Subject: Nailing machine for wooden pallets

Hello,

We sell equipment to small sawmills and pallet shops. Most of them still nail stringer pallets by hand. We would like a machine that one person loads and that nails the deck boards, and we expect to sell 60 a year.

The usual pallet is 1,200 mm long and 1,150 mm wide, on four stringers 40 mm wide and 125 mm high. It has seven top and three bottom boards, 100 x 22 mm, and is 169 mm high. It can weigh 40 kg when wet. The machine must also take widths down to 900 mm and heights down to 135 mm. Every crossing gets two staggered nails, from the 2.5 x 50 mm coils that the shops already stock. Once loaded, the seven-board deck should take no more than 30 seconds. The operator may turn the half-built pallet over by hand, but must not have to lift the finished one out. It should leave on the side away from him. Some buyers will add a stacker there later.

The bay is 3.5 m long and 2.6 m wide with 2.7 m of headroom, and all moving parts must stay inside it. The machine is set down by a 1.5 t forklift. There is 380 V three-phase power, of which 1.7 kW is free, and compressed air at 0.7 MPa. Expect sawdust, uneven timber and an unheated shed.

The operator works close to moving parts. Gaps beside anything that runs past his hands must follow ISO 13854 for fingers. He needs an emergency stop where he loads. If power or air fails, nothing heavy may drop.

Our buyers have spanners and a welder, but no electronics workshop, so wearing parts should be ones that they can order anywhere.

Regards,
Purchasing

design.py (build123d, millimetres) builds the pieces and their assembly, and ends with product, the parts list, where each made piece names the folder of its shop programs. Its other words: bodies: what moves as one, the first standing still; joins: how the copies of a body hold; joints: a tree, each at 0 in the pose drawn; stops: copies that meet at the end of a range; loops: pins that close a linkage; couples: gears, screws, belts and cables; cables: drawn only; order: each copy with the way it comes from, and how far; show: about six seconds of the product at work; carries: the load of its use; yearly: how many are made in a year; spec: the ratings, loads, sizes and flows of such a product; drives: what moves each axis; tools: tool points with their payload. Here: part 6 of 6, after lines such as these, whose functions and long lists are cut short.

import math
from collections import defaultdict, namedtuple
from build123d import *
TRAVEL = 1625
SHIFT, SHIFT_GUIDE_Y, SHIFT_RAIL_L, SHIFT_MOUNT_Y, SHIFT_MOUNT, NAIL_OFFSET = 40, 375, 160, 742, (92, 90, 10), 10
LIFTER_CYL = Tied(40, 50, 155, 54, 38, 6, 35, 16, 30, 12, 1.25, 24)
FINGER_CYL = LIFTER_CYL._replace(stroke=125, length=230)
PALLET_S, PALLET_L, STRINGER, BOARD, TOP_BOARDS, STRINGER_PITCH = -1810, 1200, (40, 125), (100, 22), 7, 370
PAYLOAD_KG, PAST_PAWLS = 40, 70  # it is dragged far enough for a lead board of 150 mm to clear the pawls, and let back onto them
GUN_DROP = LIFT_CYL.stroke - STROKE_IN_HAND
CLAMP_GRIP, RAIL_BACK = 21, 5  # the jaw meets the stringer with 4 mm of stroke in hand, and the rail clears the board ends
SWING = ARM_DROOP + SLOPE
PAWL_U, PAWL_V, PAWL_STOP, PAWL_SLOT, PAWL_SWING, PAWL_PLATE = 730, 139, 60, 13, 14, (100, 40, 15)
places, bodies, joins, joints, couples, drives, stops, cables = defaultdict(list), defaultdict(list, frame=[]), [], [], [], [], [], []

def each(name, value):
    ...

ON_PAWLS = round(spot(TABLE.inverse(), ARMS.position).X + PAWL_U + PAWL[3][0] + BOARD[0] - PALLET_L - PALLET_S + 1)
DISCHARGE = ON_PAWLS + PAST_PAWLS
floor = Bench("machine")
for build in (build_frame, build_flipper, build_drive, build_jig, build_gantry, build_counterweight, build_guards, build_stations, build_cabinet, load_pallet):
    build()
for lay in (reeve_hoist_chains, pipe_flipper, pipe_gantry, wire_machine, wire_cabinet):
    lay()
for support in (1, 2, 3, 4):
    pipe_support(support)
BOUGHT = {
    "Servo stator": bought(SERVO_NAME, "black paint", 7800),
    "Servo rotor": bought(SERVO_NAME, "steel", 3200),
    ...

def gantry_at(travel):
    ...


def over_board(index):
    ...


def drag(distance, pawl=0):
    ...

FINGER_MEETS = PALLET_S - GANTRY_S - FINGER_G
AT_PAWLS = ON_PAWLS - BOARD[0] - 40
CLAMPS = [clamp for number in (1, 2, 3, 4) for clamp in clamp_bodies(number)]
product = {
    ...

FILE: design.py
    # Rails: 380 V three-phase, 10 A, from the mains cord through its own covered terminal, main switch and breaker; the contactor passes it to the servo drive.
    #        24 V, 5 A, from the power supply to PLC, safety relay, drive logic, touch screen and sensors (4.2 A with the switched rail).
    #        Switched 24 V, through the safety relay's contacts: brake, contactor coil, dump valve, and the supply of the PLC's 19 valve outputs.
    #        Air, 0.7 MPa, from the service unit to the jig valves and the receiver; the regulator gives the gun valves 0.6 MPa, their plates the gun lifts 0.2 MPa.
    # Servo motor (4.5 A, 9 A peak) and its brake: the drive's motor and brake outputs, by the 10 mm cable, 4 x 1.5 + 2 x 0.75 mm2.
    # Encoder: the drive's feedback input, by the 7 mm screened cable. The PLC sends the drive its positions by the 4 mm link.
    # Gantry: 10 valves and 10 reed switches (guns 8, finger 2), by way of its sensor box and an 8 mm multicore of 25 cores in the cable carrier.
    # Jig: 9 valves by one 8 mm multicore; 18 reed switches (clamps 8, lifters 8, flipper 2) and the pallet sensor by its sensor box and another.
    # Home and lower proximity switches (5 mm leads), clamp, start, relay state and drive ready bring the PLC's inputs to 35 of 36. Touch screen: 4 mm door lead.
    # A gun fires only while its lower reed switch finds the shoe within 4 mm of deck height: not over a missing board, nor on anything that lies on the deck.
    # Three stop buttons (door, far station, near beam) and the trip switch, each by a cable of its own, open the safety relay. Without the PLC this takes
    # the drive's torque off and cuts the switched rail: the brake closes and the air is dumped, while check valves hold lifters, finger, guns and flipper.
    # Cabinet, door and frame each have an earth wire; the closed cabinet sheds its 80 W at 10 K over the room.
    "cables": cables,
    # Screws on the gantry and the pawls go in with threadlocker; the chains, weight and flipper are open and need a fence on site
    "order": floor.steps,
    "show": [
        {"move": {**dict.fromkeys(CLAMPS, CLAMP_GRIP), **gantry_at(over_board(TOP_BOARDS - 1))}, "seconds": 1},
        {"move": each("gun", GUN_DROP), "seconds": 0.3},
        *({"move": {**gantry_at(over_board(i)), "gun shift": 2 * NAIL_OFFSET * (i % 2)}, "seconds": 0.4} for i in reversed(range(TOP_BOARDS - 1))),
        {"move": each("gun", 0), "seconds": 0.3},
        {"move": {**dict.fromkeys(CLAMPS, 0), **gantry_at(FINGER_MEETS - 25), "flipper": SWING}, "seconds": 0.9},
        {"move": {"drag finger": FINGER_CYL.stroke}, "seconds": 0.3},
        {"move": gantry_at(FINGER_MEETS), "seconds": 0.1},
        {"move": each("lifter", LIFTER_CYL.stroke), "seconds": 0.3},
        {"move": drag(AT_PAWLS), "seconds": 1.3},
        {"move": drag(AT_PAWLS + 40, PAWL_SWING), "seconds": 0.1},  # the board presses the pawls down and their tails lift them
        {"move": drag(DISCHARGE, PAWL_SWING), "seconds": 0.2},
        {"move": drag(DISCHARGE), "seconds": 0.1},
        {"move": drag(ON_PAWLS), "seconds": 0.2},
        {"move": {**gantry_at(-TRAVEL / 2), "drag finger": 0}, "seconds": 0.5},
        {"move": {"flipper": 0, "pallet.turn": SWING}, "seconds": 1.3},
    ],
    "carries": [{"on": [f"Seat bar-{number}" for number in (1, 2, 3, 4)], "newtons": 10 * PAYLOAD_KG}],
    "spec": {"grams": 1250000, "volts": 380, "watts": 1700},
}
